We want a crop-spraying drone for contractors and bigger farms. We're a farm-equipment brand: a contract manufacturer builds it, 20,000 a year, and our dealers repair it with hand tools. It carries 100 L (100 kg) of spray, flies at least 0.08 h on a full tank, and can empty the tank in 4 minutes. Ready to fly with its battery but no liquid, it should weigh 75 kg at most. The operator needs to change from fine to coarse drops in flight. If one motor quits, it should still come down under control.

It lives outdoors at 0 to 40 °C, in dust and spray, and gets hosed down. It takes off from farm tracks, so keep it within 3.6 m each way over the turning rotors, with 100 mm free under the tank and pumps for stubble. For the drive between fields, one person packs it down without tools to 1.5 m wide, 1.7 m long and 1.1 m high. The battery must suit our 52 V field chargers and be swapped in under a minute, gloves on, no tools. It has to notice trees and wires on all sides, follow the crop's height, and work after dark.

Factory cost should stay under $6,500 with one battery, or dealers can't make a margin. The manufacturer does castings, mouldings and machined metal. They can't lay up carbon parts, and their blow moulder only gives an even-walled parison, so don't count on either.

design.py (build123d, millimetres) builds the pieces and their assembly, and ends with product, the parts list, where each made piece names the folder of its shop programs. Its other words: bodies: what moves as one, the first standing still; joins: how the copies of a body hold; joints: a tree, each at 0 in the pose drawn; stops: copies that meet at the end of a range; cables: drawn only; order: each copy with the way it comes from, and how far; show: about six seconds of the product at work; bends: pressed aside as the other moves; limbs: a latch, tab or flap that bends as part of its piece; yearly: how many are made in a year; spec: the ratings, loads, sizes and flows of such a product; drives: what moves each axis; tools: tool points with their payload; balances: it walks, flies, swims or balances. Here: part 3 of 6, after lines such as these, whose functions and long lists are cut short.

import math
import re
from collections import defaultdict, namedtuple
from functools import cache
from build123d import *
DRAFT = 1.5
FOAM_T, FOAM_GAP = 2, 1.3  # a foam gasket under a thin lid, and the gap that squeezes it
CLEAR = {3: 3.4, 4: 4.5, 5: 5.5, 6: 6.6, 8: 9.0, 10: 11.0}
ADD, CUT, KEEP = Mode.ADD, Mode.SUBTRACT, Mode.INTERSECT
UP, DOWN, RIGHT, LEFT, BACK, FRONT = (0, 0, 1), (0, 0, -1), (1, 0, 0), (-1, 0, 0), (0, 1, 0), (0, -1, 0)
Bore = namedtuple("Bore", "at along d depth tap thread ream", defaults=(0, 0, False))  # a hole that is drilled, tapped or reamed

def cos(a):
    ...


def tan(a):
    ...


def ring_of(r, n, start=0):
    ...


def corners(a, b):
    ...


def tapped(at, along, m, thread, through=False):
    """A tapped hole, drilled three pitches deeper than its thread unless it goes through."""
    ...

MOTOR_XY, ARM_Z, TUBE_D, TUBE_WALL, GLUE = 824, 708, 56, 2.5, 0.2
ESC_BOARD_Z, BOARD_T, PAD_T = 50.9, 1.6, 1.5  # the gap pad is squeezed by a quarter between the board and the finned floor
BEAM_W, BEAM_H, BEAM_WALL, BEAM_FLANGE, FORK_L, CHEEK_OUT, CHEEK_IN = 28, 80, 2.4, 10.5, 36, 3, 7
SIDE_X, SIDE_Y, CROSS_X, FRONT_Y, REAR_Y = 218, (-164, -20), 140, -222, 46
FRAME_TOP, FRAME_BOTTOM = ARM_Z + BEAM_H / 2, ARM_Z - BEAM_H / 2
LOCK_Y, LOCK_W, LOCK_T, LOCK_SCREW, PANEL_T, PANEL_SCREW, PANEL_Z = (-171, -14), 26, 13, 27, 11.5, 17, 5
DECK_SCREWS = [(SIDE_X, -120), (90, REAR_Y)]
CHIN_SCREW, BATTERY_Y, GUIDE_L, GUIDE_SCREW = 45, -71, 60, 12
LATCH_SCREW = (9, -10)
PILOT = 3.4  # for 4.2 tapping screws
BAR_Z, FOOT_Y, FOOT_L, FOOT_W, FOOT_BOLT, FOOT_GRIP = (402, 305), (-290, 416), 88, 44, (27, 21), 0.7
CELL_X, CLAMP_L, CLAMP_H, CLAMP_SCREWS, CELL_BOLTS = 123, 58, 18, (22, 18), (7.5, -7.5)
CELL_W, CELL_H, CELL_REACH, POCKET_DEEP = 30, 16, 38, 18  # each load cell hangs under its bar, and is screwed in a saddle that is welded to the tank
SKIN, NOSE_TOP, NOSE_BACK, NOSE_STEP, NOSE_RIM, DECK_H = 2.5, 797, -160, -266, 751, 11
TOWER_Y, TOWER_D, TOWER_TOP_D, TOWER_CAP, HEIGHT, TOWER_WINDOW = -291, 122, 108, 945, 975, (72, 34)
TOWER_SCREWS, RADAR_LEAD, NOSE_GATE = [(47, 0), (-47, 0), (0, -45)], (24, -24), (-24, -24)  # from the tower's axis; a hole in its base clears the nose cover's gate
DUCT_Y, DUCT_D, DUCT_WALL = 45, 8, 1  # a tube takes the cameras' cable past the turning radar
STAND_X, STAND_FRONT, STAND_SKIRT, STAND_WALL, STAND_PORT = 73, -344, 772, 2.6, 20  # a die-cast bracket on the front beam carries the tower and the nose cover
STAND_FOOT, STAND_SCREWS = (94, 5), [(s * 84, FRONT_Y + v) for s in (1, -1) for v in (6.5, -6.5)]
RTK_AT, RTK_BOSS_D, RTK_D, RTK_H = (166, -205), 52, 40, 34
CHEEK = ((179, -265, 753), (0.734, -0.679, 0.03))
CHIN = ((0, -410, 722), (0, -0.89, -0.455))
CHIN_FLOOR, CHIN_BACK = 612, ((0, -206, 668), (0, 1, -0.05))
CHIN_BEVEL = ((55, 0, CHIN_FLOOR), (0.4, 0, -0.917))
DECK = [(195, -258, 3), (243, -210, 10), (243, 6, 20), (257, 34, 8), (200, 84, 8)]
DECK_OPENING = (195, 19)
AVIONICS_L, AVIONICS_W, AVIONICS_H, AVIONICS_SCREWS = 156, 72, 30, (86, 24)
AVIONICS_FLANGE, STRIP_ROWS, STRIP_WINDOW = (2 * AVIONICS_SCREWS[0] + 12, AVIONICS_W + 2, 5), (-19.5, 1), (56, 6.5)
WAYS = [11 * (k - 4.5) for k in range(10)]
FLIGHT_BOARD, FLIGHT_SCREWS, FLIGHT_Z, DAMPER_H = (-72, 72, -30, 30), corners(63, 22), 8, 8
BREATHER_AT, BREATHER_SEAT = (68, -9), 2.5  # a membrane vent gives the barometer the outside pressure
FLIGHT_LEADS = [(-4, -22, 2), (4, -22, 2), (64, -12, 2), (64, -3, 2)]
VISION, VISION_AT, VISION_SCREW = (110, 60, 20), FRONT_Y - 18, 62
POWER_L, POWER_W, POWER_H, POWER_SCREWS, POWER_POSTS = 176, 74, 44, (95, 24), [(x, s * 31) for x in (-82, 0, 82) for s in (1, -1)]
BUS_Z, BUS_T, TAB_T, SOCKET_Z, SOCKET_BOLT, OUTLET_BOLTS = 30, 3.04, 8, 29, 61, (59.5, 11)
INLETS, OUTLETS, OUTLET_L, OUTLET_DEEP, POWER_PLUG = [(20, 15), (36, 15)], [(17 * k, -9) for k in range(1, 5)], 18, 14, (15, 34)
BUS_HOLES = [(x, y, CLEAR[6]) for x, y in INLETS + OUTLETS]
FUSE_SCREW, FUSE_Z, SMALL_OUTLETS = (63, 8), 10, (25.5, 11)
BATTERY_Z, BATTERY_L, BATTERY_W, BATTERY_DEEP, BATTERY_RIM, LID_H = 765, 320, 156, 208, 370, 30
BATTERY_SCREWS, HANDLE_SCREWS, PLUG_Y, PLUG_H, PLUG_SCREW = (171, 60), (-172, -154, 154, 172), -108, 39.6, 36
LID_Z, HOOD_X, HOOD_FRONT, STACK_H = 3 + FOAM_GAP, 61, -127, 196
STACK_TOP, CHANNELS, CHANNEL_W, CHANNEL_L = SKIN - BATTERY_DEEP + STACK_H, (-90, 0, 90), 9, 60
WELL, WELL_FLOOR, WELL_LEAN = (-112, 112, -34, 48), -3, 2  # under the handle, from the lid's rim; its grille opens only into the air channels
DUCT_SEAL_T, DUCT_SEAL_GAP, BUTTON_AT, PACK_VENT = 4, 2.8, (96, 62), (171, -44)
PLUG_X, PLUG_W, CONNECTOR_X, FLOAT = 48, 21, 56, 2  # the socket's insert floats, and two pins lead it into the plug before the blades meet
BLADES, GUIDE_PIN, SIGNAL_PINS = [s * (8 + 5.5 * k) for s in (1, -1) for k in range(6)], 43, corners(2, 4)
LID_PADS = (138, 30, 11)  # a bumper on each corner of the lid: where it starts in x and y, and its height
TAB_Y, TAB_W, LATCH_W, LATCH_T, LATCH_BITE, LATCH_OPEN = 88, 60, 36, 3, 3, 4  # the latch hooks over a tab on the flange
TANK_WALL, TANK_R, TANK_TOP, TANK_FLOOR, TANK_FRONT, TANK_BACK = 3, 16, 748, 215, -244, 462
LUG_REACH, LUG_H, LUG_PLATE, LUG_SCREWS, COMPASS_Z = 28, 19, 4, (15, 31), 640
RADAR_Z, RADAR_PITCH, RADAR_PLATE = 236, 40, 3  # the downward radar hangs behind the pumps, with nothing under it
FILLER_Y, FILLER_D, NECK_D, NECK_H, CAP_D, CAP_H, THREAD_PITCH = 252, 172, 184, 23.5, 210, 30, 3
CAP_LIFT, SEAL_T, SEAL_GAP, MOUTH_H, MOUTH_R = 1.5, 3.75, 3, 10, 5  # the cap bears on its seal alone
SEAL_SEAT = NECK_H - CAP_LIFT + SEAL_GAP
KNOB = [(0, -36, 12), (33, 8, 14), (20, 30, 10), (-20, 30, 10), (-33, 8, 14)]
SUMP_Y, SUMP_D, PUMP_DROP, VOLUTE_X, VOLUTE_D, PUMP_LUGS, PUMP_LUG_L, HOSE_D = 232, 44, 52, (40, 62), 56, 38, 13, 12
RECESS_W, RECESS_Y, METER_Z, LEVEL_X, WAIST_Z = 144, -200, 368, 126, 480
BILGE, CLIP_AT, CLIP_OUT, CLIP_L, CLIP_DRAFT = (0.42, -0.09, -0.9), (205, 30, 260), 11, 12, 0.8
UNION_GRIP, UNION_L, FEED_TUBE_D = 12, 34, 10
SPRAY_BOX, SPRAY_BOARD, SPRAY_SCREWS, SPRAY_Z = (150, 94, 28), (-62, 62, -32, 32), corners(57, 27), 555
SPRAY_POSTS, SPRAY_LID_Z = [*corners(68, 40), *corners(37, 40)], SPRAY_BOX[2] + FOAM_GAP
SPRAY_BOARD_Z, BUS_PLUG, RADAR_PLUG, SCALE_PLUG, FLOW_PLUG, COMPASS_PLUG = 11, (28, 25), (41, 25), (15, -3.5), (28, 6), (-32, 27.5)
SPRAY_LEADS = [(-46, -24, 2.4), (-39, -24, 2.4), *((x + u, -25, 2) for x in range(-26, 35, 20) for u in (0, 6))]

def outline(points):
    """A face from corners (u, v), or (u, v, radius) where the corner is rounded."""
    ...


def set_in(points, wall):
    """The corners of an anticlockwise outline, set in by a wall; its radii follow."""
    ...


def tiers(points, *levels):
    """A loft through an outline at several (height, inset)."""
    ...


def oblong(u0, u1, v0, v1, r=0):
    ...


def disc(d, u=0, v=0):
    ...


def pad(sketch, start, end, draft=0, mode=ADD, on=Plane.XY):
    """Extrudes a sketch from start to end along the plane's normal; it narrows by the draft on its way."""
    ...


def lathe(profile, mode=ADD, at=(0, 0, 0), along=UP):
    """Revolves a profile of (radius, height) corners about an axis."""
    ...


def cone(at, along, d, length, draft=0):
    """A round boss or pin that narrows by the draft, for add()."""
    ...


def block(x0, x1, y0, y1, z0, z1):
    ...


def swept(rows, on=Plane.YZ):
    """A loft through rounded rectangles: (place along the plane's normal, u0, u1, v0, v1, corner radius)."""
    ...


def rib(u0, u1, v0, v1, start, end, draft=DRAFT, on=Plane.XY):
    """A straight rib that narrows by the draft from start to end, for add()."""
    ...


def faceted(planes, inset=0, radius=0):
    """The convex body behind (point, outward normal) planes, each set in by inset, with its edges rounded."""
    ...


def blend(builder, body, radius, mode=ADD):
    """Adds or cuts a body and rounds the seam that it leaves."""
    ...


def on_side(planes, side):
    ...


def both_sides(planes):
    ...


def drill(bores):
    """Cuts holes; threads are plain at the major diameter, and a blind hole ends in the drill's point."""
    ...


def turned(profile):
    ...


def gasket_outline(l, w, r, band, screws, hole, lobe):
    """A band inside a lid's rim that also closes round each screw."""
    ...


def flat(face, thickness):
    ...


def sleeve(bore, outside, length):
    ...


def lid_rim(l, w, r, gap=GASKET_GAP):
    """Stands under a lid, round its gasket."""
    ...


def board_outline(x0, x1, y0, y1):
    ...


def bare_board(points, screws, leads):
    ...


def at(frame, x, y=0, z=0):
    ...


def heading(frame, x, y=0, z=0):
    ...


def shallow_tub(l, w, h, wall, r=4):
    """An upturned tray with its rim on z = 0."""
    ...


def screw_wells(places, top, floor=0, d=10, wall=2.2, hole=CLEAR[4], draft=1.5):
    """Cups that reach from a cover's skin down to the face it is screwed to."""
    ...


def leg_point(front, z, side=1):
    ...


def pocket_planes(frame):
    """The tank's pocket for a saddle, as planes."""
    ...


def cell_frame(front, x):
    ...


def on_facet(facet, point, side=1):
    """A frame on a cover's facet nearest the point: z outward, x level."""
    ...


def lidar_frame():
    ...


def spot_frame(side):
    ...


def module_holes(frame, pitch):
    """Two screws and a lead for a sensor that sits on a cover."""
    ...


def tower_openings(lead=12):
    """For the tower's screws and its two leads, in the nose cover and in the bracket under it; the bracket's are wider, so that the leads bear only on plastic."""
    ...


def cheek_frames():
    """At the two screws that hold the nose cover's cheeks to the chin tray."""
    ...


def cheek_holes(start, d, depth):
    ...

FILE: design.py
def stand_body(inset=0):
    top, lean = NOSE_TOP - SKIN, tan(DRAFT)
    return faceted(both_sides([((0, 0, top), UP), ((STAND_X, 0, top), (1, 0, lean)), ((STAND_X, -280, top), (0.82, -0.57, lean)), ((0, STAND_FRONT, top), (0, -1, lean)),
                               ((0, FRONT_Y + BEAM_W / 2 - 1.2, top), (0, 1, lean)), ((0, 0, 700), DOWN)]), inset, 5 - inset)


def stand_trim():
    """What is cut off the bracket's skirt: it stands on two legs, astride the vision computer."""
    front, x = FRONT_Y - BEAM_W / 2, STAND_X - 4
    ahead = faceted([((0, 0, STAND_SKIRT), UP), ((0, front, FRAME_TOP), (0, 0.6, 1))])
    return [ahead, block(-200, 200, -400, -100, 600, FRAME_TOP), rib(-x, x, front, -150, FRAME_TOP - 1, STAND_SKIRT, 3)]


@cache
def make_tower_bracket():
    """An upturned tub under the nose cover's top, with a gusseted foot on each side."""
    (x, t), front, back = STAND_FOOT, FRONT_Y - BEAM_W / 2, FRONT_Y + BEAM_W / 2
    with BuildPart() as part:
        add(stand_body())
        for s in (1, -1):
            add(rib(*sorted((s * (STAND_X - 2), s * x)), front, back, FRAME_TOP, FRAME_TOP + t))
            add([swept([(z, *sorted((s * (STAND_X - 3), s * u)), y - w, y + w, 0) for z, u, w in ((FRAME_TOP + t, x - 1, 1.2), (FRAME_TOP + 28, STAND_X - 1.5, 0.8))], Plane.XY) for y in (front + 1.4, back - 1.4)])
        add([stand_body(STAND_WALL), *stand_trim()], mode=CUT)
        add([cone((u, v, NOSE_TOP - SKIN), DOWN, d + 0.2, STAND_WALL, 2) for u, v, d in tower_openings(STAND_PORT)], mode=CUT)
        add([cone((u, v, FRAME_TOP + t), DOWN, CLEAR[5] + 0.3, t, DRAFT) for u, v in STAND_SCREWS], mode=CUT)
    return part.part


def chin_body(inset=0):
    cheek = (Vector(CHEEK[0]) - Vector(CHEEK[1]) * (SKIN + 1), (0.734, -0.679, -0.03))
    return faceted(both_sides([CHIN, ((0, 0, CHIN_FLOOR), DOWN), CHIN_BEVEL, (tuple(cheek[0]), cheek[1]), ((172, -270, 668), (0.695, 0.719, -0.05)), CHIN_BACK, ((0, 0, 800), UP)]), inset, 5 - inset)


def chin_trim():
    """All above the tray's rim, which rises toward the nose."""
    return faceted([((0, 0, FRAME_BOTTOM - 0.5), DOWN), ((0, -252, FRAME_BOTTOM - 0.5), (0, -1, -1))]).fuse(faceted([((0, -282, 692), (0, -0.13, -1))]))


def chin_lugs(inset=0):
    """Or the rooms in them: the tray's wall steps out to each cheek of the nose cover, and is thicker there for the screw."""
    places = [Plane(frame.position, x_dir=heading(frame, 1), z_dir=UP) for frame in cheek_frames()]
    return [rib(inset - 8, 8 - inset, -9.5 - inset, -SKIN - 0.26 - 1.7 * inset, 10, inset - 10, 0.6, place) for place in places]


def belly_frame(y):
    return Pos(0, y, CHIN_FLOOR) * Rot(180, 0, 90)


def chin_outlet():
    return on_facet(CHIN_BACK, (0, -207, 645))


@cache
def make_grommet():
    return turned([(7.2, -5), (9.4, -5), (10.3, -3), (10.3, 0), (12.5, 0), (12, 2), (7.2, 2)])


def chin_holes():
    return [*module_holes(spot_frame(1), 26), *module_holes(spot_frame(-1), 26), *module_holes(belly_frame(-328), 40), Bore(at(chin_outlet(), 0), heading(chin_outlet(), 0, 0, -1), 20, 5),
            *cheek_holes(SKIN, PILOT, 5.5)]


@cache
def make_chin_tray(raw=False):
    with BuildPart() as part:
        add([chin_body(), *chin_lugs()])
        add([chin_body(SKIN), chin_trim(), *chin_lugs(SKIN)], mode=CUT)
        screw_wells([(s * CHIN_SCREW, FRONT_Y) for s in (1, -1)], CHIN_FLOOR + 1, FRAME_BOTTOM, draft=1)
        if not raw:
            drill(chin_holes())
    return part.part


def deck_outline():
    x, y = DECK_OPENING
    right = [(LATCH_W / 2 + 2, y + 11, 4), (LATCH_W / 2 + 2, y, 4), (x, y, 12), *DECK]
    return outline(right + [(-u, v, r) for u, v, r in right[::-1]])


def deck_room(wall=SKIN):
    with BuildPart() as part:
        pad(offset(deck_outline(), -wall, mode=Mode.PRIVATE).face(), -1, DECK_H - wall, 1.5)
    return part.part


def deck_screws():
    return [(s * x, y) for x, y in DECK_SCREWS for s in (1, -1)]


def guide_notches():
    return [rib(s * 196 - 8, s * 196 + 8, BATTERY_Y - GUIDE_L / 2 - 1, BATTERY_Y + GUIDE_L / 2 + 1, -1, 4, 4) for s in (1, -1)]


@cache
def make_deck_cover():
    """Lies on the side and rear beams, round the battery."""
    with BuildPart() as part:
        pad(deck_outline(), 0, DECK_H, 1.5)
        chamfer(part.faces().sort_by(Axis.Z)[-1].edges(), 1.5)
        add([deck_room(), *guide_notches()], mode=CUT)
        screw_wells(deck_screws(), DECK_H - 1)
    return part.part


def sensor_box(l, w, h, pitch, r=5):
    """A bought sensor's case on z = 0, tapped M4 twice from behind."""
    add(swept([(0, -l / 2, l / 2, -w / 2, w / 2, r), (h - 3, -l / 2, l / 2, -w / 2, w / 2, r), (h, -l / 2 + 3, l / 2 - 3, -w / 2 + 3, w / 2 - 3, r - 2)], Plane.XY))
    add([cone((0, s * pitch / 2, 0), UP, 4, 8) for s in (1, -1)], mode=CUT)


def lidar_axis():
    """In the lidar's own frame: the middle of its window's foot, and the way it faces, which is across the aircraft."""
    way = heading(lidar_frame().inverse(), -1)
    return Vector(0, 0, 20) + way * 20, way


@cache
def make_lidar():
    foot, way = lidar_axis()
    with BuildPart() as part:
        hood = [(x, y, 8) for x, y in ring_of(38, 6, 30)]
        add(Plane(foot, x_dir=way.cross(Vector(BACK)), z_dir=way) * tiers(hood, (-70, 0), (-9, 0), (-6, 3), (-2, 3), (0, 6)))
        add(block(-36, 36, -60, 60, 0, 90), mode=KEEP)
        add([cone((0, s * 20, 0), UP, 4, 8) for s in (1, -1)], mode=CUT)
    return part.part


@cache
def make_lidar_window():
    return turned([(0, 0), (23, 0), (23, 24, 22), (0, 24)])


@cache
def make_spotlight():
    with BuildPart() as part:
        sensor_box(50, 54, 28, 26)
        add([rib(-22, 22, y - 1, y + 1, 28, 33, 0) for y in range(-18, 19, 9)])
    return part.part


@cache
def make_pilot_camera():
    with BuildPart() as part:
        sensor_box(40, 70, 16, 40, 9)
        lathe([(0, 0), (9, 0), (9, 12, 6), (0, 12)], at=(16, 0, 9), along=(1, 0, 0.5))
        add(block(-40, 40, -40, 40, 0, -9), mode=CUT)
    return part.part


@cache
def make_small_radar():
    with BuildPart() as part:
        sensor_box(52, 60, 18, RADAR_PITCH)
    return part.part


@cache
def make_radio_module():
    """Hangs on the left side panel and reaches over the deck; x is up."""
    with BuildPart() as part:
        add(swept([(0, -36, 42, -26, 26, 4), (16, -34, 40, -24, 24, 4)], Plane.XY))
        add(swept([(-34, 47, 55, -22, 22, 2), (0, 47, 59, -26, 26, 2), (14, 40, 57, -24, 24, 2)], Plane.XY))
        add(block(38, 48, -24, 24, 2.5, 14))
        add([cone((s * PANEL_SCREW, 0, z), UP, d, 16) for s in (1, -1) for z, d in ((0, CLEAR[4]), (3, 9))], mode=CUT)
    return part.part


@cache
def make_rtk_receiver():
    return turned([(0, -14), (4, -14), (4, 0), (RTK_D / 2, 0), (RTK_D / 2 - 1, RTK_H, 4), (0, RTK_H)])


@cache
def make_tower_base():
    """Carries the radar and the cable duct; the radome is bonded on its rim."""
    r = TOWER_D / 2 - SKIN - 0.1
    with BuildPart() as part:
        lathe([(0, 0), (r, 0), (r - 0.4, 10), (r - 2.6, 10), (r - 2.8, 2.5), (0, 2.5)])
        add([*(cone((x, y, 2), UP, 8.8, 12, 1.5) for x, y in TOWER_SCREWS), cone((0, DUCT_Y, 2), UP, DUCT_D + 4.6, 12, 1.5)])
        add([*(cone((x, y, 0), UP, PILOT + 0.1, 14, 0.6) for x, y in TOWER_SCREWS), *(cone((x, y, 0), UP, 12, 2.5) for x, y in (RADAR_LEAD, NOSE_GATE))], mode=CUT)
        lathe([(0, 0), (DUCT_D / 2 - DUCT_WALL, 0), (DUCT_D / 2 - DUCT_WALL, 2.5), (DUCT_D / 2 + 0.05, 2.5), (DUCT_D / 2 + 0.17, 14), (0, 14)], CUT, (0, DUCT_Y, 0))
    return part.part


@cache
def make_cable_duct():
    """Stands in the tower's base, and ends in the radome's roof."""
    return sleeve(DUCT_D - 2 * DUCT_WALL, DUCT_D, TOWER_CAP - NOSE_TOP + 2.5)


def radome_body(wall, height):
    top = TOWER_TOP_D / 2 + 1 - wall
    rows = [(0, TOWER_D / 2 - wall, 26 - wall), (height, top, top - 1)]
    return Solid.make_loft([(Pos(0, 0, z) * outline([(x, y, corner) for x, y in ring_of(flat / cos(22.5), 8, 22.5)])).outer_wire() for z, flat, corner in rows], ruled=True)


@cache
def make_radome():
    """Eight-sided at its foot, with a raised panel in front, and round at its top, where a spigot takes the camera cap."""
    h = TOWER_CAP - NOSE_TOP
    with BuildPart() as part:
        add(radome_body(0, h))
        add(cone((0, 0, h), UP, TOWER_TOP_D - 3.2, 3, 2))
        add(radome_body(-0.7, h) & rib(-TOWER_WINDOW[0] / 2, TOWER_WINDOW[0] / 2, -TOWER_D, 0, 0, TOWER_WINDOW[1]))
        add([radome_body(SKIN, h - SKIN), cone((0, 0, h - SKIN), UP, TOWER_TOP_D - 8, 3, 2), cone((0, DUCT_Y, h), UP, DUCT_D + 0.4, 3)], mode=CUT)
    return part.part


def camera_holes():
    return [Bore((x, y, 15), (-x / 55, -y / 55, 0), 11, 6) for x, y in ring_of(55, 4, 45)]


@cache
def make_camera_cap(raw=False):
    r, h = TOWER_TOP_D / 2 + 1, HEIGHT - TOWER_CAP
    with BuildPart() as part:
        lathe([(r - SKIN, 0), (r, 0), (r - 0.03, 2.5), (r - 1.2, h - 4), (r - 5, h), (0, h), (0, h - SKIN), (r - 6, h - SKIN), (r - 3.6, h - 5)])
        if not raw:
            drill(camera_holes())
    return part.part


@cache
def make_fisheye_camera():
    return turned([(0, -14), (5.45, -14), (5.45, 0), (7, 0), (7, 1.5), (5, 3.5, 3), (0, 4.5)])


@cache
def make_radar_motor():
    return turned([(0, 0), (22, 0), (22, 18), (6, 18), (6, 6), (0, 6)])


@cache
def make_radar_antenna():
    with BuildPart() as part:
        lathe([(0, 6), (5.97, 6), (5.97, 18.5), (20, 18.5), (20, 24), (0, 24)])
        add(block(-36, 36, -8, 8, 24, 134))
    return part.part


# ---------------------------------------------------------------- avionics, power and battery

def avionics_holes():
    return [tapped((x, y, FLIGHT_Z + BOARD_T + DAMPER_H), UP, 3, 7.5) for x, y in FLIGHT_SCREWS]


def avionics_vent():
    return tapped((*BREATHER_AT, AVIONICS_H + BREATHER_SEAT), DOWN, 6, BREATHER_SEAT + 2.6, True)


@cache
def make_breather():
    """Its head seals on z = 0; air passes the bore and the windows under the cap, where the membrane lies."""
    with BuildPart() as part:
        pad(outline(ring_of(5 / cos(30), 6)), 0, 3)
        lathe([(0, -6), (2.5, -6), (3, -5.5), (3, 0), (4.8, 0), (4.8, 7, 1), (0, 7)])
        add([cone((0, 0, -6), UP, 3, 11.6), *(Rot(0, 0, a) * block(-6, 6, -1, 1, 3.6, 5.6) for a in (0, 90))], mode=CUT)
    return part.part


def strip_windows(rows, top, grow=0):
    l, w = (v + grow for v in STRIP_WINDOW)
    return [rib(-l, l, y - w, y + w, top, top - 2.6 - 0.4 * (not grow), 2) for y in rows]


@cache
def make_avionics_case(raw=False):
    """Finned tub on a gasket on the front beam; two strips of sealed sockets close its windows."""
    (l, w, r), seat = AVIONICS_FLANGE, FLIGHT_Z + BOARD_T + DAMPER_H
    with BuildPart() as part:
        pad(oblong(-l / 2, l / 2, -w / 2, w / 2, r), 0, 3, DRAFT)
        shallow_tub(AVIONICS_L, AVIONICS_W, AVIONICS_H, 2.6, 6)
        lid_rim(l, w, r, FOAM_GAP)
        add([rib(u - 1.1, u + 1.1, 12, 31, AVIONICS_H, AVIONICS_H + 8, 2) for u in range(-66, 67, 6)])
        add(cone((*BREATHER_AT, AVIONICS_H - 1), UP, 12.6, BREATHER_SEAT + 1, 3))
        add([cone((u, v, seat), UP, 6.6, AVIONICS_H - seat - 1, -1.5) for u, v in FLIGHT_SCREWS])
        add([*strip_windows(STRIP_ROWS, AVIONICS_H), *(cone((u, v, 0), UP, CLEAR[4], 3) for u, v in corners(*AVIONICS_SCREWS))], mode=CUT)
        if not raw:
            drill([*avionics_holes(), avionics_vent()])
    return part.part


def avionics_gasket():
    return gasket_outline(*AVIONICS_FLANGE, 2.6, corners(*AVIONICS_SCREWS), CLEAR[4], 5)


@cache
def make_avionics_gasket():
    return flat(avionics_gasket(), FOAM_T)


@cache
def make_board_damper():
    """A rubber bobbin with a stud above and a tapped hole below."""
    return turned([(1.5, 0), (3.5, 0), (3.5, DAMPER_H), (1.5, DAMPER_H), (1.5, DAMPER_H + 6), (0, DAMPER_H + 6), (0, 5.5), (1.5, 5.5)])


@cache
def make_flight_board():
    return bare_board(board_outline(*FLIGHT_BOARD), FLIGHT_SCREWS, FLIGHT_LEADS)


@cache
def make_socket_strip():
    """One keyed way for each cable."""
    l, w = (v + 3 for v in STRIP_WINDOW)
    with BuildPart() as part:
        add([block(-l, l, -w, w, 0, 2.5), *(cone((u, 0, 2.5), UP, 10.4, 10.5) for u in WAYS)])
        add([cone((u, 0, 6), UP, 8.2, 7) - block(u - 0.7, u + 0.7, 3.6, 5, 6, 13) for u in WAYS], mode=CUT)
    return part.part


@cache
def make_vision_computer():
    """Sealed, on the front beam, which takes its heat; the sockets face forward."""
    l, w, h = VISION
    with BuildPart() as part:
        add(swept([(z, k - l / 2, l / 2 - k, k - w / 2, w / 2 - k, 5 - k) for z, k in ((0, 0), (h - 2, 0), (h, 2))], Plane.XY))
        pad(oblong(-VISION_SCREW - 6, VISION_SCREW + 6, FRONT_Y - VISION_AT - 7, FRONT_Y - VISION_AT + 7, 4), 0, 3)
        add([cone((u, -w / 2, h / 2), FRONT, 10, 5) for u in range(-32, 33, 16)])
        add([cone((s * VISION_SCREW, FRONT_Y - VISION_AT, 0), UP, CLEAR[4], 3) for s in (1, -1)], mode=CUT)
    return part.part


def power_openings(side, grow=0):
    """In the top (1) and the bottom wall: a window for the tabs of each pole, and the holes for the sockets' bolts and small leads."""
    tabs, plane = INLETS if side > 0 else OUTLETS, Plane((0, side * POWER_W / 2, 0), x_dir=(side, 0, 0), z_dir=(0, -side, 0))
    holes = [(SOCKET_BOLT, SOCKET_Z, CLEAR[4])] if side > 0 else [(*OUTLET_BOLTS, CLEAR[4]), (*SMALL_OUTLETS, 8)]
    windows = [rib(*sorted((s * (tabs[0][0] - 8 - grow), s * (tabs[-1][0] + 8 + grow))), BUS_Z - TAB_T - 1.5 - grow, BUS_Z + 1.5 + grow, 0, 4, 1, plane) for s in (1, -1)]
    return windows + [plane * cone((s * x, z, 0), UP, d + 2 * grow, 4) for x, z, d in holes for s in (1, -1)]


def fuse_posts():
    """For the sprayer's fuse and the flight board's."""
    return [(s * FUSE_SCREW[0], FUSE_SCREW[1]) for s in (-1, 1)]


def power_room(grow=0):
    l, w = POWER_L / 2 - 3 + grow, POWER_W / 2 - 3.4 + grow
    return swept([(POWER_H, -l, l, -w, w, 3), (3 - grow, 0.5 - l, l - 0.5, 0.5 - w, w - 0.5, 3)], Plane.XY)


def post_cores(grow=0):
    """They hollow the lid's posts from below."""
    return [cone((u, v, 0), UP, 5 + grow, POWER_H - 14.5 + grow, 0.8) for u, v in POWER_POSTS]


@cache
def make_power_box():
    """A sealed box on the back of the front beam, with a wall between the poles; the sockets seat on flats at its top (+y) and bottom."""
    (x, y), l, w = POWER_SCREWS, POWER_L / 2, POWER_W / 2
    with BuildPart() as part:
        add(swept([(z, -l - k, l + k, 0.6 - w - k, w - 0.6 + k, 6) for z, k in ((0, 0.35), (3, 0.45), (POWER_H, 0))], Plane.XY))
        pad(oblong(-x - 6, x + 6, -y - 7, y + 7, 5), 3, 0, 1)
        add(swept([(3, 7 - l, l - 7, -w, w, 0), (POWER_H, 7.5 - l, l - 7.5, -w, w, 0)], Plane.XY))
        add(power_room(), mode=CUT)
        add([rib(-1.6, 1.6, 2 - w, w - 2, 2, POWER_H - 6, 0.8), *(cone((u, v, 2), UP, 7.4, FUSE_Z - 2, 1.5) for u, v in fuse_posts()), *(cone((u, v, POWER_H), DOWN, 8, POWER_H - 2, -0.6) for u, v in POWER_POSTS)])
        add([*power_openings(1), *power_openings(-1), *(cone((u, v, FUSE_Z), DOWN, 2.4, 8.2, 0.6) for u, v in fuse_posts())], mode=CUT)
        add([*(cone((u, v, POWER_H), DOWN, PILOT + 0.1, 12, 0.6) for u, v in POWER_POSTS), *(cone((u, v, 0), UP, CLEAR[4], 3) for u, v in corners(x, y))], mode=CUT)
        add(post_cores(), mode=CUT)
    return part.part


def box_lid(l, w, r, screws):
    pad(oblong(-l / 2, l / 2, -w / 2, w / 2, r), 0, SKIN, 1)
    lid_rim(l, w, r, FOAM_GAP)
    add([cone((x, y, 0), UP, CLEAR[4], SKIN) for x, y in screws], mode=CUT)


@cache
def make_power_lid():
    with BuildPart() as part:
        box_lid(POWER_L, POWER_W - 0.8, 6, POWER_POSTS)
    return part.part


def power_gasket():
    return gasket_outline(POWER_L, POWER_W - 0.8, 6, 2.4, POWER_POSTS, CLEAR[4], 4)


@cache
def make_power_gasket():
    return flat(power_gasket(), FOAM_T)


def bus_outline():
    return outline([(8, -17, 3), (76, -17, 3), (76, -2, 3), (44, 23, 3), (8, 23, 3)])


@cache
def make_bus_bar():
    """Screwed flat on the tapped tabs of one pole: two from the battery, and one to each arm."""
    with BuildPart() as part:
        pad(bus_outline(), 0, BUS_T)
        add([cone((x, y, 0), UP, d, BUS_T) for x, y, d in BUS_HOLES], mode=CUT)
    return part.part


def terminal_tabs(tabs, wall):
    """Tapped copper tabs of both poles, from a socket's flange at y = wall into the power box."""
    for s in (1, -1):
        add([block(s * x - 6, s * x + 6, wall, y - math.copysign(6, wall), BUS_Z - TAB_T, BUS_Z) for x, y in tabs])
        add([cone((s * x, y, BUS_Z), DOWN, 6, TAB_T) for x, y in tabs], mode=CUT)


@cache
def make_arm_sockets():
    """Under the power box: a keyed way for each pole of each arm, and two small ways."""
    wall, z = -POWER_W / 2, BUS_Z - TAB_T / 2
    with BuildPart() as part:
        add(block(-80, 80, wall, wall - 4, 5, 38))
        terminal_tabs(OUTLETS, wall)
        for s in (1, -1):
            add([*(cone((s * x, wall, z), FRONT, 16, OUTLET_L) for x, y in OUTLETS), cone((s * SMALL_OUTLETS[0], wall, SMALL_OUTLETS[1]), FRONT, 11, OUTLET_L)])
            add([cone((s * x, wall - OUTLET_L, z), BACK, 12, OUTLET_DEEP) for x, y in OUTLETS], mode=CUT)
            add([cone((s * SMALL_OUTLETS[0], wall - OUTLET_L, SMALL_OUTLETS[1]), BACK, 8.2, 7), cone((s * OUTLET_BOLTS[0], wall, OUTLET_BOLTS[1]), FRONT, CLEAR[4], 4)], mode=CUT)
    return part.part


@cache
def make_power_plug():
    """Crimped on an arm's lead; z = 0 meets the socket's mouth."""
    d, length = POWER_PLUG
    return turned([(0, 0.5 - OUTLET_DEEP), (5.5, 0.5 - OUTLET_DEEP), (6, 1 - OUTLET_DEEP), (6, 0), (d / 2, 0), (d / 2, length - OUTLET_DEEP - 6), (5, length - OUTLET_DEEP), (0, length - OUTLET_DEEP)])


@cache
def make_fuse_holder():
    """The screw of its ear is at the origin."""
    with BuildPart() as part:
        add(block(-11, 11, -4.5, -22, -7, 14))
        pad(oblong(-4, 4, -6, 4, 2) - disc(3.2), 0, 2)
    return part.part


@cache
def make_battery_socket():
    """The fixed frame, on the power box's top at y; braids inside it join its tabs to the floating insert."""
    wall, x, w = POWER_W / 2, PLUG_X + FLOAT, PLUG_W / 2 + FLOAT
    with BuildPart() as part:
        pad(oblong(-CONNECTOR_X, CONNECTOR_X, SOCKET_Z - 15, SOCKET_Z + 15, 4), -wall, -wall - 15, on=Plane.XZ)
        pad(oblong(-x, x, SOCKET_Z - w, SOCKET_Z + w, 4), -wall - 6, -wall - 15, mode=CUT, on=Plane.XZ)
        pad(oblong(-SOCKET_BOLT - 6, SOCKET_BOLT + 6, SOCKET_Z - 8, SOCKET_Z + 8, 4), -wall, -wall - 4, on=Plane.XZ)
        terminal_tabs(INLETS, wall)
        add([cone((s * SOCKET_BOLT, wall, SOCKET_Z), BACK, CLEAR[4], 4) for s in (1, -1)], mode=CUT)
    return part.part


@cache
def make_socket_insert():
    """The guide pins enter first, then the twelve blades, and last the four signal pins, which let the pack switch on."""
    with BuildPart() as part:
        pad(oblong(-PLUG_X, PLUG_X, -PLUG_W / 2, PLUG_W / 2, 2), 0, -9.7)
        add([*(block(u - 0.8, u + 0.8, -7, 7, 0, 10) for u in BLADES), *(cone((u, v, 0), UP, 1.5, 6) for u, v in SIGNAL_PINS)])
        for s in (1, -1):
            lathe([(0, 0), (3, 0), (3, 14), (0.8, 20), (0, 20)], at=(s * GUIDE_PIN, 0, 0))
    return part.part


@cache
def make_battery_plug():
    """Potted; its collar closes the window in the case's flange from below."""
    with BuildPart() as part:
        pad(oblong(-PLUG_X, PLUG_X, -PLUG_W / 2, PLUG_W / 2, 2), 0, PLUG_H)
        pad(oblong(-PLUG_X - 5, PLUG_X + 5, -PLUG_W / 2 - 4, PLUG_W / 2 + 4, 4), 0, PLUG_H + SKIN - LID_H - 4 - LID_Z)
        add([*(block(u - 0.8, u + 0.8, -7.5, 7.5, 0, 10.5) for u in BLADES), *(cone((u, v, 0), UP, 1.6, 6.5) for u, v in SIGNAL_PINS)], mode=CUT)
        for s in (1, -1):
            lathe([(0, 0), (4.2, 0), (3.1, 1.5), (3.1, 21), (0, 21)], CUT, (s * GUIDE_PIN, 0, 0))
            add(cone((s * PLUG_SCREW, 0, PLUG_H), DOWN, 4, 8), mode=CUT)
    return part.part


def guide_section():
    """(x, z): a foot on the side beam, a ledge for the battery's flange and a wall that leads the battery in."""
    x, top = BATTERY_L / 2 + 0.5, BATTERY_Z
    return outline([(SIDE_X + 12, FRAME_TOP), (SIDE_X + 12, FRAME_TOP + 3), (191, FRAME_TOP + 3, 1), (191, top, 2), (x, top, 3), (x, FRAME_TOP - 22), (x + 3, FRAME_TOP - 22), (x + 3, top - 3, 1), (188, top - 3, 1), (188, FRAME_TOP, 2)])


def guide_holes():
    return [Bore((SIDE_X, s * GUIDE_SCREW, FRAME_TOP + 3), DOWN, CLEAR[4], 3) for s in (1, -1)]


@cache
def make_battery_guide():
    with BuildPart() as part:
        pad(guide_section(), -GUIDE_L / 2, GUIDE_L / 2, on=Plane.XZ)
        drill(guide_holes())
    return part.part


def battery_rim():
    """The outline that case, gasket and lid share, with a tongue at the front for the plug."""
    l, w = BATTERY_RIM / 2, BATTERY_W / 2 + 5
    half = [(HOOD_X, HOOD_FRONT, 8), (HOOD_X, -w, 0), (l, -w, 14), (l, w, 14)]
    return half + [(-x, y, r) for x, y, r in half[::-1]]


def pack_vent():
    return tapped((*PACK_VENT, 0), UP, 6, 7, True)


def plug_window(grow=0):
    x, w = PLUG_X + 0.4 + grow, PLUG_W / 2 + 0.4 + grow
    return swept([(z, -x, x, PLUG_Y - w, PLUG_Y + w, 2) for z in (0, 3)], Plane.XY)


@cache
def make_battery_case(raw=False):
    """Two ribs at each end straddle a guide; the floor is open only under the air channels."""
    l, w = BATTERY_L / 2, BATTERY_W / 2
    with BuildPart() as part:
        pad(oblong(-l, l, -w, w, 22), 0, -BATTERY_DEEP, 0.8)
        pad(outline(battery_rim()), 3, 0, 3)
        add(cone((*PACK_VENT, 3), UP, 11, 4, 3))
        pad(oblong(-TAB_W / 2, TAB_W / 2, w, TAB_Y, 2), 3, 0, 3)
        add([swept([(0, *sorted((s * (l - 2), s * (l + 7))), y - 1.2, y + 1.2, 0), (-40, *sorted((s * (l - 2), s * (l + 6))), y - 0.75, y + 0.75, 0)], Plane.XY)
             for s in (1, -1) for y in (GUIDE_L / 2 + 1.6, -GUIDE_L / 2 - 1.6)])
        pad(oblong(-l + SKIN, l - SKIN, -w + SKIN, w - SKIN, 19.5), 3, SKIN - BATTERY_DEEP, 0.8, CUT)
        add([plug_window(), cone((*PACK_VENT, 7), DOWN, 4.7, 7, 1), *(cone((x, y, 0), UP, CLEAR[4], 3) for x, y in corners(*BATTERY_SCREWS))], mode=CUT)
        add([rib(x - CHANNEL_W / 2, x + CHANNEL_W / 2, -CHANNEL_L / 2, CHANNEL_L / 2, -BATTERY_DEEP, 3 - BATTERY_DEEP, 2) for x in CHANNELS], mode=CUT)
        if not raw:
            drill([pack_vent()])
    return part.part


def battery_gasket():
    return (outline(battery_rim()) - outline(set_in(battery_rim(), 4))).face()


@cache
def make_battery_gasket():
    return flat(battery_gasket(), FOAM_T)


def well_outline(inset):
    x0, x1, y0, y1 = WELL
    return x0 + inset, x1 - inset, y0 + inset, y1 - inset, 12 - inset


def duct_gasket():
    return (oblong(*well_outline(WELL_LEAN - SKIN - 2)) - oblong(*well_outline(WELL_LEAN + 1.5))).face()


@cache
def make_duct_gasket():
    """Between the potted stack and the skirt of the lid's well."""
    return flat(duct_gasket(), DUCT_SEAL_T)


@cache
def make_power_button():
    """Its bezel seals on z = 0, and its barb snaps under the lid."""
    return turned([(0, -20), (5.4, -20), (6.5, -SKIN - 0.1), (5.95, -SKIN - 0.1), (5.95, 0), (7.5, 0), (7, 1.6), (4.5, 1.6), (4.5, 2.2), (0, 2.2)])


def latch_faces():
    """y of the latch's front and back, and of the beam that it is screwed to."""
    front = BATTERY_Y + TAB_Y + 0.5
    return front, front + LATCH_T, REAR_Y - BEAM_W / 2

@cache
def make_battery_latch():
    """A springy leaf on the rear beam; the battery pushes its hook aside, and a thumb frees it."""
    (front, back, beam), (x, z), w, hook = latch_faces(), LATCH_SCREW, LATCH_W / 2, BATTERY_Z + 3.4
    nose = front - 0.5 - LATCH_BITE
    with BuildPart() as part:
        pad(oblong(-w, w, ARM_Z + z - 18, hook + 24, 4), -back, -front, 2, on=Plane.XZ)
        add([swept([(-front - 0.5, u - 2, u + 2, hook - 0.04, hook + 11, 0), (-nose, u - 1.9, u + 1.9, hook, hook + 2, 0)], Plane.XZ) for u in (-12, -4, 4, 12)])
        add([rib(1 - w, w - 1, ARM_Z + z + v - 1.3, ARM_Z + z + v + 1.3, -back, -beam, 1, Plane.XZ) for v in (13, -14)])
        add([cone((s * x, back, ARM_Z + z), BACK, 13.6, beam - back, 1) for s in (1, -1)])
        add([cone((s * x, front, ARM_Z + z), BACK, d, depth, 1) for s in (1, -1) for d, depth in ((9.2, beam - front - 2.5), (CLEAR[4] + 0.5, beam - front))], mode=CUT)
    return part.part


@cache
def make_cell_stack():
    """Fourteen potted pouch cells round three lined air channels; the management board and its switch are potted on top."""
    with BuildPart() as part:
        pad(oblong(-150, 150, -69, 69, 16), 0, STACK_H)
        add([block(x - CHANNEL_W / 2, x + CHANNEL_W / 2, -CHANNEL_L / 2, CHANNEL_L / 2, 0, STACK_H) for x in CHANNELS], mode=CUT)
        add(block(-110, 110, -66, -44, STACK_H, STACK_H + 16))
    return part.part


def lid_body(wall=0):
    l, w, top, (x, y, high) = BATTERY_RIM / 2 - wall, BATTERY_W / 2 + 5 - wall, LID_H - wall, LID_PADS
    with BuildPart() as part:
        add(swept([(-wall, -l, l, -w, w, 14 - wall), (top - 6, -l + 1, l - 1, -w + 1, w - 1, 13 - wall), (top, -l + 3, l - 3, -w + 10, w - 10, 11 - wall)], Plane.XY))
        add(swept([(-wall, wall - HOOD_X, HOOD_X - wall, HOOD_FRONT + wall, -40 - wall, 8 - wall), (top + 4, 3 - HOOD_X + wall, HOOD_X - 3 - wall, HOOD_FRONT + 2 + wall, -42 - wall, 7 - wall)], Plane.XY))
        add(swept([(top - 4, -x - 9, x + 9, 9 - w, -38 - wall, 0), (top + 3.5, -x - 8, x + 8, 12 - w, -41 - wall, 0)], Plane.XY))
        add([swept([(z, *sorted((u * (x + wall + k), u * (l - 2.5 - k))), *sorted((v * (y + wall + k), v * (w - 7 - k))), 7 - wall) for z, k in ((top - 6, 0), (top + high, 1.5))], Plane.XY) for u, v in corners(1, 1)])
    return part.part


def well_room(grow=0, floor=WELL_FLOOR):
    lean = WELL_LEAN / (LID_H - WELL_FLOOR)
    return swept([(z, *well_outline((LID_H - z) * lean - grow)) for z in (floor, LID_H - 0.1 * (grow > 0))], Plane.XY)


def lid_openings():
    return [(*BUTTON_AT, LID_H, 12), *((s * PLUG_SCREW, PLUG_Y, LID_H + 4, CLEAR[4]) for s in (1, -1))]


@cache
def make_battery_lid():
    """Four bumpers, a hood at the front for the plug, and a ribbed well under the handle, whose skirt seals on the stack."""
    high, skirt, under, back = LID_H + LID_PADS[2], STACK_TOP + DUCT_SEAL_GAP - LID_Z, WELL_FLOOR - SKIN, WELL[3]
    with BuildPart() as part:
        add(lid_body())
        add(lid_body(SKIN), mode=CUT)
        add(well_room(SKIN, skirt))
        add([well_room(), swept([(z, *well_outline(WELL_LEAN + k)) for z, k in ((under, 0.2), (skirt, 0))], Plane.XY)], mode=CUT)
        add([swept([(z, x - w, x + w, back - out, back + 0.4, 0) for z, w, out in ((WELL_FLOOR, 1.1, 9), (LID_H - 3, 0.7, 2))], Plane.XY) for x in range(-92, 93, 8)])
        add([cone((x, y, -FOAM_GAP), UP, 8.2, high - 1 + FOAM_GAP, -0.6) for x, y in corners(*BATTERY_SCREWS)] + [cone((x, 0, LID_H - 13), UP, 8.4, 12, -0.8) for x in HANDLE_SCREWS])
        add([cone((x, y, -FOAM_GAP), UP, PILOT + 0.3, high - 3.5 + FOAM_GAP, 0.6) for x, y in corners(*BATTERY_SCREWS)] + [cone((x, 0, LID_H), DOWN, PILOT + 0.1, 11, 0.6) for x in HANDLE_SCREWS], mode=CUT)
        add([rib(x - 2, x + 2, -26, 32, WELL_FLOOR, under, 2) for x in range(-96, 97, 8)] + [cone((x, y, z), DOWN, d, SKIN) for x, y, z, d in lid_openings()], mode=CUT)
    return part.part


def handle_outline(wall=0):
    if wall:
        upper, lower = [(141, 3.2, 0.5), (134, 13, 3), (88, 30, 12)], [(85, 22.2, 12), (119, 3.2, 0.5)]
        half = lower + upper
    else:
        half = [(84, 19, 12), (118, 0), (182, 0), (182, 3.5), (146, 3.5, 2), (136, 15.5, 5), (88.5, 33.2, 15)]
    return outline(half + [(-p[0], *p[1:]) for p in half[::-1]])


@cache
def make_battery_handle():
    """An arched I-beam with a lug at each end; y is up."""
    with BuildPart() as part:
        for s in (1, -1):
            pad(handle_outline(), 0, s * 14, 0.6)
            pad(handle_outline(3), s * 14, s * 1.5, 0.6, CUT)
        add([cone((x, -1, 0), BACK, CLEAR[4], 6) for x in HANDLE_SCREWS], mode=CUT)
    return part.part


# ---------------------------------------------------------------- tank and pumps

def tank_faces():
    """y of the low lobe's front and back, which face the cross bars."""
    return leg_point(True, BAR_Z[0]).Y + CELL_REACH, leg_point(False, BAR_Z[1]).Y - CELL_REACH


@cache
def tank_body(inset=0):
    front, back = tank_faces()
    low = [((0, front, 0), FRONT), ((0, TANK_FRONT, 458), (0, -56, 47)), ((0, -195, 514), (0, -28, 75)), ((0, 0, 552), UP), ((256, 0, 335), (175, 0, 62)), ((172, TANK_FRONT, 456), (0.62, -0.62, 0.48)),
           ((0, TANK_FRONT, 318), (0, -0.24, -1)), ((0, 0, TANK_FLOOR), DOWN), ((258, TANK_FRONT, 312), BILGE), ((0, back, 0), BACK), ((200, back, 0), (1, 0.8, 0))]
    tall = [((0, 88, 0), FRONT), ((0, TANK_BACK, 0), BACK), ((208, 0, 365), (295, 0, -50)), ((258, 0, 0), RIGHT), ((0, 0, TANK_TOP), UP), ((258, 0, 682), (66, 0, 93)), ((0, TANK_BACK, 690), (0, 58, 55)),
            ((155, 92, 0), (105, -92, 0)), ((258, 275, 0), (110, 100, 0)), ((200, 338, 700), (50, 46, 73)), ((0, TANK_BACK, 346), (0, 0.07, -1))]
    recess = [((0, RECESS_Y, 0), BACK), ((RECESS_W / 2, RECESS_Y, 0), (1, 0.2, 0)), ((0, -400, 0), FRONT), ((0, 0, 700), UP), ((0, 0, 200), DOWN)]
    groove = [((228, 0, 392), (-175, 0, -62)), ((228, 0, 397), (-1, 0, 0.5)), ((228, 0, 381), (-0.3, 0, -1)), ((0, -400, 0), FRONT), ((0, 400, 0), BACK), ((300, 0, 0), RIGHT)]
    relief = [((258, 212, 0), (-245, -180, 0)), ((258, 212, 625), (-245, -180, 260)), ((258, 212, 490), (-245, -180, -260)), ((300, 0, 0), RIGHT), ((0, 500, 0), BACK)]  # for the lower rear rotor's tips
    waist = [((0, TANK_BACK - 10, 0), FRONT), ((0, TANK_BACK - 10, WAIST_Z + 5), (0, -0.5, 1)), ((0, TANK_BACK - 10, WAIST_Z - 5), (0, -0.5, -1)), ((0, 600, 0), BACK), ((52, TANK_BACK - 10, 0), (1, -0.8, 0))]
    furrow = [((0, TANK_BACK - 22, 0), FRONT), ((12, TANK_BACK - 22, 0), (1, -0.6, 0)), ((0, TANK_BACK - 22, WAIST_Z - 4), (0, -0.1, 1)), ((0, 600, 0), BACK), ((0, 0, 300), DOWN)]
    out, down = Vector(66, 0, 93).normalized(), Vector(93, 0, -66).normalized()
    crest = Vector(210, FILLER_Y, 716) + out * 6
    ridge = [(crest, out), (crest - out * 30, -out), *((crest + way * reach, way + out) for way, reach in ((down, 30), (-down, 30), (Vector(BACK), 9), (Vector(FRONT), 9)))]
    with BuildPart() as part:
        add(faceted(both_sides(low), inset, TANK_R - inset))
        blend(part, faceted(both_sides(tall), inset, TANK_R + 10 - inset), 8 + inset)
        blend(part, faceted(both_sides(recess), -inset, TANK_R + inset), 8 - inset, CUT)
        blend(part, faceted(both_sides(waist), -inset, 4 + inset), 5 - inset, CUT)
        blend(part, faceted(both_sides(furrow), -inset, 8 + inset), 5 - inset, CUT)
        for s in (1, -1):
            blend(part, faceted(on_side(groove, s), -inset, 6 + inset), 7 - inset, CUT)
            blend(part, faceted(on_side(relief, s), -inset, TANK_R + inset), 8 - inset, CUT)
            blend(part, faceted(on_side(ridge, s), inset, 6 - inset), 5 + inset)
            for end in (True, False):
                blend(part, faceted(pocket_planes(cell_frame(end, s * CELL_X)), -inset, 6 + inset), 5 - inset, CUT)
    return part.part


def tank_mouth(height, inset=0):
    """The moulded spigot that centres the filler neck."""
    r, root = FILLER_D / 2, -inset
    return Pos(0, FILLER_Y, TANK_TOP) * turned([(0, -10), (r + 0.1, -10), (r + 0.1, root), (r - MOUTH_R - inset, root, MOUTH_R + inset), (r - MOUTH_R - inset, height), (0, height)])


def tank_holes():
    return [Bore((0, SUMP_Y, TANK_FLOOR), UP, SUMP_D, TANK_WALL + 3), Bore((LEVEL_X, SUMP_Y, TANK_FLOOR), UP, 10.2, TANK_WALL + 3)]


@cache
def make_tank():
    with BuildPart() as part:
        add([tank_body(), tank_mouth(MOUTH_H)])
        add([tank_body(TANK_WALL), tank_mouth(MOUTH_H, TANK_WALL)], mode=CUT)
        drill(tank_holes())
    return part.part


@cache
def make_tank_lug():
    """Welded to the tank by its back at y = 0; the flow meter or the compass is screwed under it."""
    with BuildPart() as part:
        pad(outline([(-24, 0), (24, 0), (12, LUG_REACH + 12, 9), (-12, LUG_REACH + 12, 9)]), 0, LUG_PLATE, 1)
        add(swept([(LUG_PLATE, -22.5, 22.5, 0.07, 4.2, 0), (LUG_H, -22, 22, 0.27, 3.9, 0)], Plane.XY))
        add([swept([(LUG_PLATE, u - 1.8, u + 1.8, 2, LUG_REACH + 2, 0), (LUG_H - 1, u - 1.4, u + 1.4, 2, 6, 0)], Plane.XY) for u in (11, -11)])
        add([cone((0, y, 0), UP, CLEAR[5] + 0.1, LUG_PLATE, 0.6) for y in LUG_SCREWS], mode=CUT)
    return part.part


def lug_holes():
    """Of what hangs under a tank lug, whose wall is at +y."""
    return [cone((0, LUG_REACH - y, 0), DOWN, 5, 10) for y in LUG_SCREWS]


@cache
def make_radar_bracket():
    """Welded to the tank by its back at y = 0; the downward radar is screwed under it, and its lead comes up between the ribs."""
    with BuildPart() as part:
        pad(outline([(-27, 0), (27, 0), (27, LUG_REACH + 9, 6), (-27, LUG_REACH + 9, 6)]), 0, RADAR_PLATE, 1)
        add(swept([(RADAR_PLATE, -25.5, 25.5, 0.05, 3.4, 0), (LUG_H, -25, 25, 0.27, 3.1, 0)], Plane.XY))
        add([swept([(RADAR_PLATE, u - 1.4, u + 1.4, 2, LUG_REACH + 2, 0), (LUG_H - 1, u - 1.1, u + 1.1, 2, 6, 0)], Plane.XY) for u in (8, -8)])
        add([cone((x, LUG_REACH, 0), UP, d, RADAR_PLATE, 0.6) for x, d in ((RADAR_PITCH / 2, CLEAR[4] + 0.1), (-RADAR_PITCH / 2, CLEAR[4] + 0.1), (0, 7))], mode=CUT)
    return part.part


@cache
def make_compass():
    """Hangs on the tank's back, far from the battery's leads."""
    with BuildPart() as part:
        add(swept([(z, k - 16, 16 - k, k - 12, 22 - k, 5 - k) for z, k in ((0, 0), (-12, 0), (-14, 2))], Plane.XY))
        add(lug_holes(), mode=CUT)
    return part.part


@cache
def make_filler_neck(raw=False):
    r, s = NECK_D / 2, 0.4 * raw
    outside = [(r + s + 0.1, 4), (r + s - 0.2, NECK_H)] if raw else [(r - 2.6, 4), (r - 2.6, 10), (r, 10), (r, NECK_H)]
    return turned([(FILLER_D / 2 + 0.6, 0), (r + 6, 0), (r + 5.95, 4), *outside, (FILLER_D / 2 + 1.6, NECK_H)])


@cache
def make_tank_cap(raw=False):
    """Twelve-sided grip round a threaded skirt, with a raised seat for the vent; z = 0 is its rim."""
    r, roof = NECK_D / 2, CAP_H - 3
    with BuildPart() as part:
        pad(outline([(x, y, 30) for x, y in ring_of(CAP_D / 2 + 1, 12, 15)]), 0, CAP_H, 2)
        chamfer(part.faces().sort_by(Axis.Z)[-1].edges(), 1.5)
        pad(outline([(x, y, 14) for x, y in ring_of(42, 6)]), CAP_H, CAP_H + 22, 4)
        pad(outline([(x, y, 27) for x, y in ring_of(CAP_D / 2 - 2, 12, 15)]), 0, roof, 2, CUT)
        pad(outline([(x, y, 11) for x, y in ring_of(38.5, 6)]), roof, CAP_H + 19, 4, CUT)
        lathe([(r - 1.8 * raw, 4), (r + 3.1, 4), (r + 3.35, roof + 1), (r - 4.6, roof + 1), (r - 4.5, SEAL_SEAT), (r - 2.05 * raw, SEAL_SEAT)])
        add(cone((0, 0, CAP_H + 22), DOWN, 16, 3), mode=CUT)
        add([cone((x, y, CAP_H), DOWN, 18, 1, 30) for x, y in ((0, -70), (68, 0))], mode=CUT)
    return part.part


@cache
def make_cap_seal():
    return sleeve(FILLER_D + 3, NECK_D + 0.1, SEAL_T)


@cache
def make_vent_knob():
    """Orange breather; its split stem snaps into the cap, and air passes under its skirt."""
    with BuildPart() as part:
        add(tiers(KNOB, (1.5, 0), (4, 0.05), (13, 1.2)))
        add(tiers(KNOB, (1.5, 2.4), (10.6, 3.4)), mode=CUT)
        add(rib(-1.8, 1.8, 12, 27, 13, 26, 2))
        lathe([(5.9, -5.6), (7.3, -5.6), (8.45, -3.15), (7.85, -3.15), (7.85, 0), (9.5, 0), (9.7, 11), (5.4, 11)])
        add(rib(-2.6, 2.6, -12, 12, -6, 9, 1), mode=CUT)
    return part.part


def sump_cores():
    """The well, and the volute at +x."""
    a, b = VOLUTE_X
    return (turned([(0, 1), (SUMP_D / 2 + 1.1, 1), (SUMP_D / 2 + 1, -2.4), (SUMP_D / 2, -2.6), (SUMP_D / 2 - 1.2, -PUMP_DROP - 14), (0, -PUMP_DROP - 14)]),
            Pos(0, 0, -PUMP_DROP) * Rot(0, 90, 0) * turned([(0, 12), (9.6, 12), (10, a), (VOLUTE_D / 2 - 0.3, a + 1.5), (VOLUTE_D / 2, b), (0, b)]))


def outlet(side):
    return Vector(side * (VOLUTE_X[0] + 9), -44, -PUMP_DROP + 20)


def lug_cores(side, grow=0):
    """A keyhole through each lug of one volute."""
    plane = Plane((side * VOLUTE_X[1], 0, -PUMP_DROP), x_dir=UP, z_dir=(-side, 0, 0))
    return [plane * cone((s * PUMP_LUGS, 0, 0), UP, CLEAR[5] + 0.3 + 2 * grow, PUMP_LUG_L, 0.6).fuse(rib(*sorted((s * (VOLUTE_D / 2 + 3 - grow), s * PUMP_LUGS)), -1.8 - grow, 1.8 + grow, 0, PUMP_LUG_L, 0.6)) for s in (1, -1)]


@cache
def make_pump_manifold():
    """The sump's well with a volute on each side; z = 0 is welded under the tank, and the outlets point forward."""
    a, b = VOLUTE_X
    with BuildPart() as part:
        lathe([(0, 0), (36, 0), (36, -2.6), (SUMP_D / 2 + 3.4, -4.4), (SUMP_D / 2 + 2.2, -PUMP_DROP - 16), (0, -PUMP_DROP - 18.4)])
        for s in (1, -1):
            lathe([(0, 10), (13.4, 10), (13.4, a - 3.8), (VOLUTE_D / 2 + 3.4, a - 1.6), (VOLUTE_D / 2 + 3.4, b), (0, b)], at=(0, 0, -PUMP_DROP), along=(s, 0, 0))
            for z in (PUMP_LUGS, -PUMP_LUGS):
                lug = [(w, *sorted((s * (b - PUMP_LUG_L + k), s * b)), *sorted((z * 0.76 - PUMP_DROP, z + math.copysign(6.2 - k, z) - PUMP_DROP)), 0) for w, k in ((-6, 0.07), (0, 0), (6, 0.07))]
                add(swept(lug, Plane.XZ))
            add(cone(outlet(s), BACK, HOSE_D - 0.12, 30, -0.6))
        well, volute = sump_cores()
        add([well, volute, mirror(volute, Plane.YZ, mode=Mode.PRIVATE)], mode=CUT)
        add([cone(outlet(s), BACK, 8, 34, 0.6) for s in (1, -1)], mode=CUT)
        add([*lug_cores(1), *lug_cores(-1)], mode=CUT)
    return part.part


@cache
def make_strainer():
    """Its barb snaps under the tank's floor."""
    with BuildPart() as part:
        lathe([(SUMP_D / 2 - 1.6, -TANK_WALL - 2), (SUMP_D / 2 - 0.4, -TANK_WALL - 2), (SUMP_D / 2 + 0.6, -TANK_WALL - 0.1), (SUMP_D / 2 - 0.1, -TANK_WALL - 0.1), (SUMP_D / 2 - 0.1, 0), (SUMP_D / 2 + 5, 0), (SUMP_D / 2 + 5, 2), (SUMP_D / 2, 2), (SUMP_D / 2 - 3, 22), (0, 22), (0, 21), (SUMP_D / 2 - 4, 21)])
        add([Rot(0, 0, a) * block(-30, 30, -1.5, 1.5, 3, 19) for a in range(0, 180, 20)], mode=CUT)
    return part.part


@cache
def make_pump_motor():
    """Potted stator round a closed can, with a spigot and an O-ring groove; z = 0 meets the volute."""
    r = VOLUTE_D / 2 - 0.2
    with BuildPart() as part:
        lathe([(14, -7), (r, -7), (r, -5), (r - 1.4, -5), (r - 1.4, -2.2), (r, -2.2), (r, 0), (31, 0), (31, 52, 4), (0, 52), (0, 30), (14, 30)])
        pad(outline([(PUMP_LUGS + 11, 0, 6), (0, 32), (-PUMP_LUGS - 11, 0, 6), (0, -32)]) - disc(40), 0, 4)
        add([cone((s * PUMP_LUGS, 0, 0), UP, CLEAR[5], 4) for s in (1, -1)], mode=CUT)
    return part.part


@cache
def make_pump_seal():
    """O-ring 52 x 2, stretched into its groove and squeezed by a fifth."""
    with BuildPart() as part:
        with Locations((0, 0, -3.6)):
            Torus(VOLUTE_D / 2 - 0.8, 1)
    return part.part


def flatted(d, start, end):
    """A shaft or its hole with one flat."""
    return cone((0, 0, start), UP, d, end - start) - block(d / 2 - 0.16 * d, d, -d, d, start, end)


@cache
def make_pump_rotor():
    with BuildPart() as part:
        lathe([(0, -7.5), (13.95, -7.5), (13.95, 30), (0, 30)])
        add(flatted(7.95, -13.8, -7.5))
        add(cone((0, 0, -14), UP, 4, 11), mode=CUT)
    return part.part


@cache
def make_impeller():
    """Six straight vanes, so that it pumps either way round."""
    with BuildPart() as part:
        lathe([(2.2, 0), (25, 0), (24.9, 2.2), (7, 2.2), (6.5, 8.5), (2.2, 8.5)])
        add([Rot(0, 0, a) * swept([(2.2, 6, 24.6, -1.1, 1.1, 0), (11.5, 10, 24.2, -0.9, 0.9, 0)], Plane.XY) for a in range(0, 360, 60)])
        add(flatted(8, 0, 6.5), mode=CUT)
    return part.part


@cache
def make_flow_meter():
    """Two channels side by side, under a lug in the tank's recess."""
    with BuildPart() as part:
        add(swept([(0, -34, 34, -14, 22, 5), (-46, -34, 34, -14, 22, 5)], Plane.XY))
        add([cone((s * 20, -12, -38), BACK, 24, 32) for s in (1, -1)] + [cone((-62, 4, -30), RIGHT, 20, 124)] + [cone((x, 4, -32), DOWN, 16, 28) for x in (20, -20, 52, -52)])
        add(lug_holes(), mode=CUT)
    return part.part


@cache
def make_level_sensor():
    """Its hexagon sits on a seal inside the tank, and its M10 stud passes the floor; a key in the stud's end holds it."""
    with BuildPart() as part:
        lathe([(0, -17), (5, -17), (5, 1.6), (11, 1.6), (11, 3), (5, 3), (5, 70, 2), (0, 70)])
        pad(outline(ring_of(8.5 / cos(30), 6)), 3, 8)
        pad(outline(ring_of(2.5 / cos(30), 6)), -17, -12, mode=CUT)
    return part.part


@cache
def make_sensor_seal():
    return sleeve(10, 20, 2)


@cache
def make_hose_union():
    """Grips a pump's outlet from z = 0 down, and the hose above."""
    r, end = HOSE_D / 2, UNION_L - UNION_GRIP
    return turned([(r + 0.05, -UNION_GRIP), (9, -UNION_GRIP), (9, -1), (7.5, 1), (7.5, 7), (9, 9), (9, end), (r, end), (r, 8), (4.5, 8), (4.5, 0), (r - 0.08, 0)])


@cache
def make_hose_clip():
    """Welded to the tank by its foot at y = 0; the hose is threaded through its eye."""
    with BuildPart() as part:
        pad(outline([(-15, 0), (15, 0), (15, 3), (9, 3, 2), (9, CLIP_OUT + 9, 8.9), (-9, CLIP_OUT + 9, 8.9), (-9, 3, 2), (-15, 3)]), 0, CLIP_L, CLIP_DRAFT)
        add(cone((0, CLIP_OUT, CLIP_L), DOWN, HOSE_D + 0.9, CLIP_L, 1), mode=CUT)
    return part.part


@cache
def make_spray_box():
    """Welded to the tank's back by its floor; holds the spray board."""
    (l, w, h), posts = SPRAY_BOX, SPRAY_POSTS
    with BuildPart() as part:
        pad(oblong(-l / 2, l / 2, -w / 2, w / 2, 7), h, 0, 1.5)
        pad(oblong(-l / 2 + 3, l / 2 - 3, -w / 2 + 3, w / 2 - 3, 4), h, 3, 1.5, CUT)
        add([cone((x, y, 2), UP, 7, SPRAY_BOARD_Z - 2, 1.5) for x, y in SPRAY_SCREWS] + [cone((x, y, h), DOWN, 8, h - 2, -1) for x, y in posts])
        add([cone((x, y, SPRAY_BOARD_Z), DOWN, 2.4, 8.5, 0.6) for x, y in SPRAY_SCREWS] + [cone((x, y, h), DOWN, PILOT + 0.2, h - 3, 0.6) for x, y in posts], mode=CUT)
    return part.part


@cache
def make_spray_lid():
    l, w, h = SPRAY_BOX
    with BuildPart() as part:
        box_lid(l, w, 7, [*SPRAY_POSTS, (20, 17), (-20, 17)])
        add([*strip_windows(STRIP_ROWS[:1], SKIN), cone((0, 17, 0), UP, 7, SKIN)], mode=CUT)
    return part.part


def spray_gasket():
    return gasket_outline(*SPRAY_BOX[:2], 7, 2.4, SPRAY_POSTS, CLEAR[4], 4)


@cache
def make_spray_gasket():
    return flat(spray_gasket(), FOAM_T)


@cache
def make_spray_board():
    return bare_board(board_outline(*SPRAY_BOARD), SPRAY_SCREWS, SPRAY_LEADS)
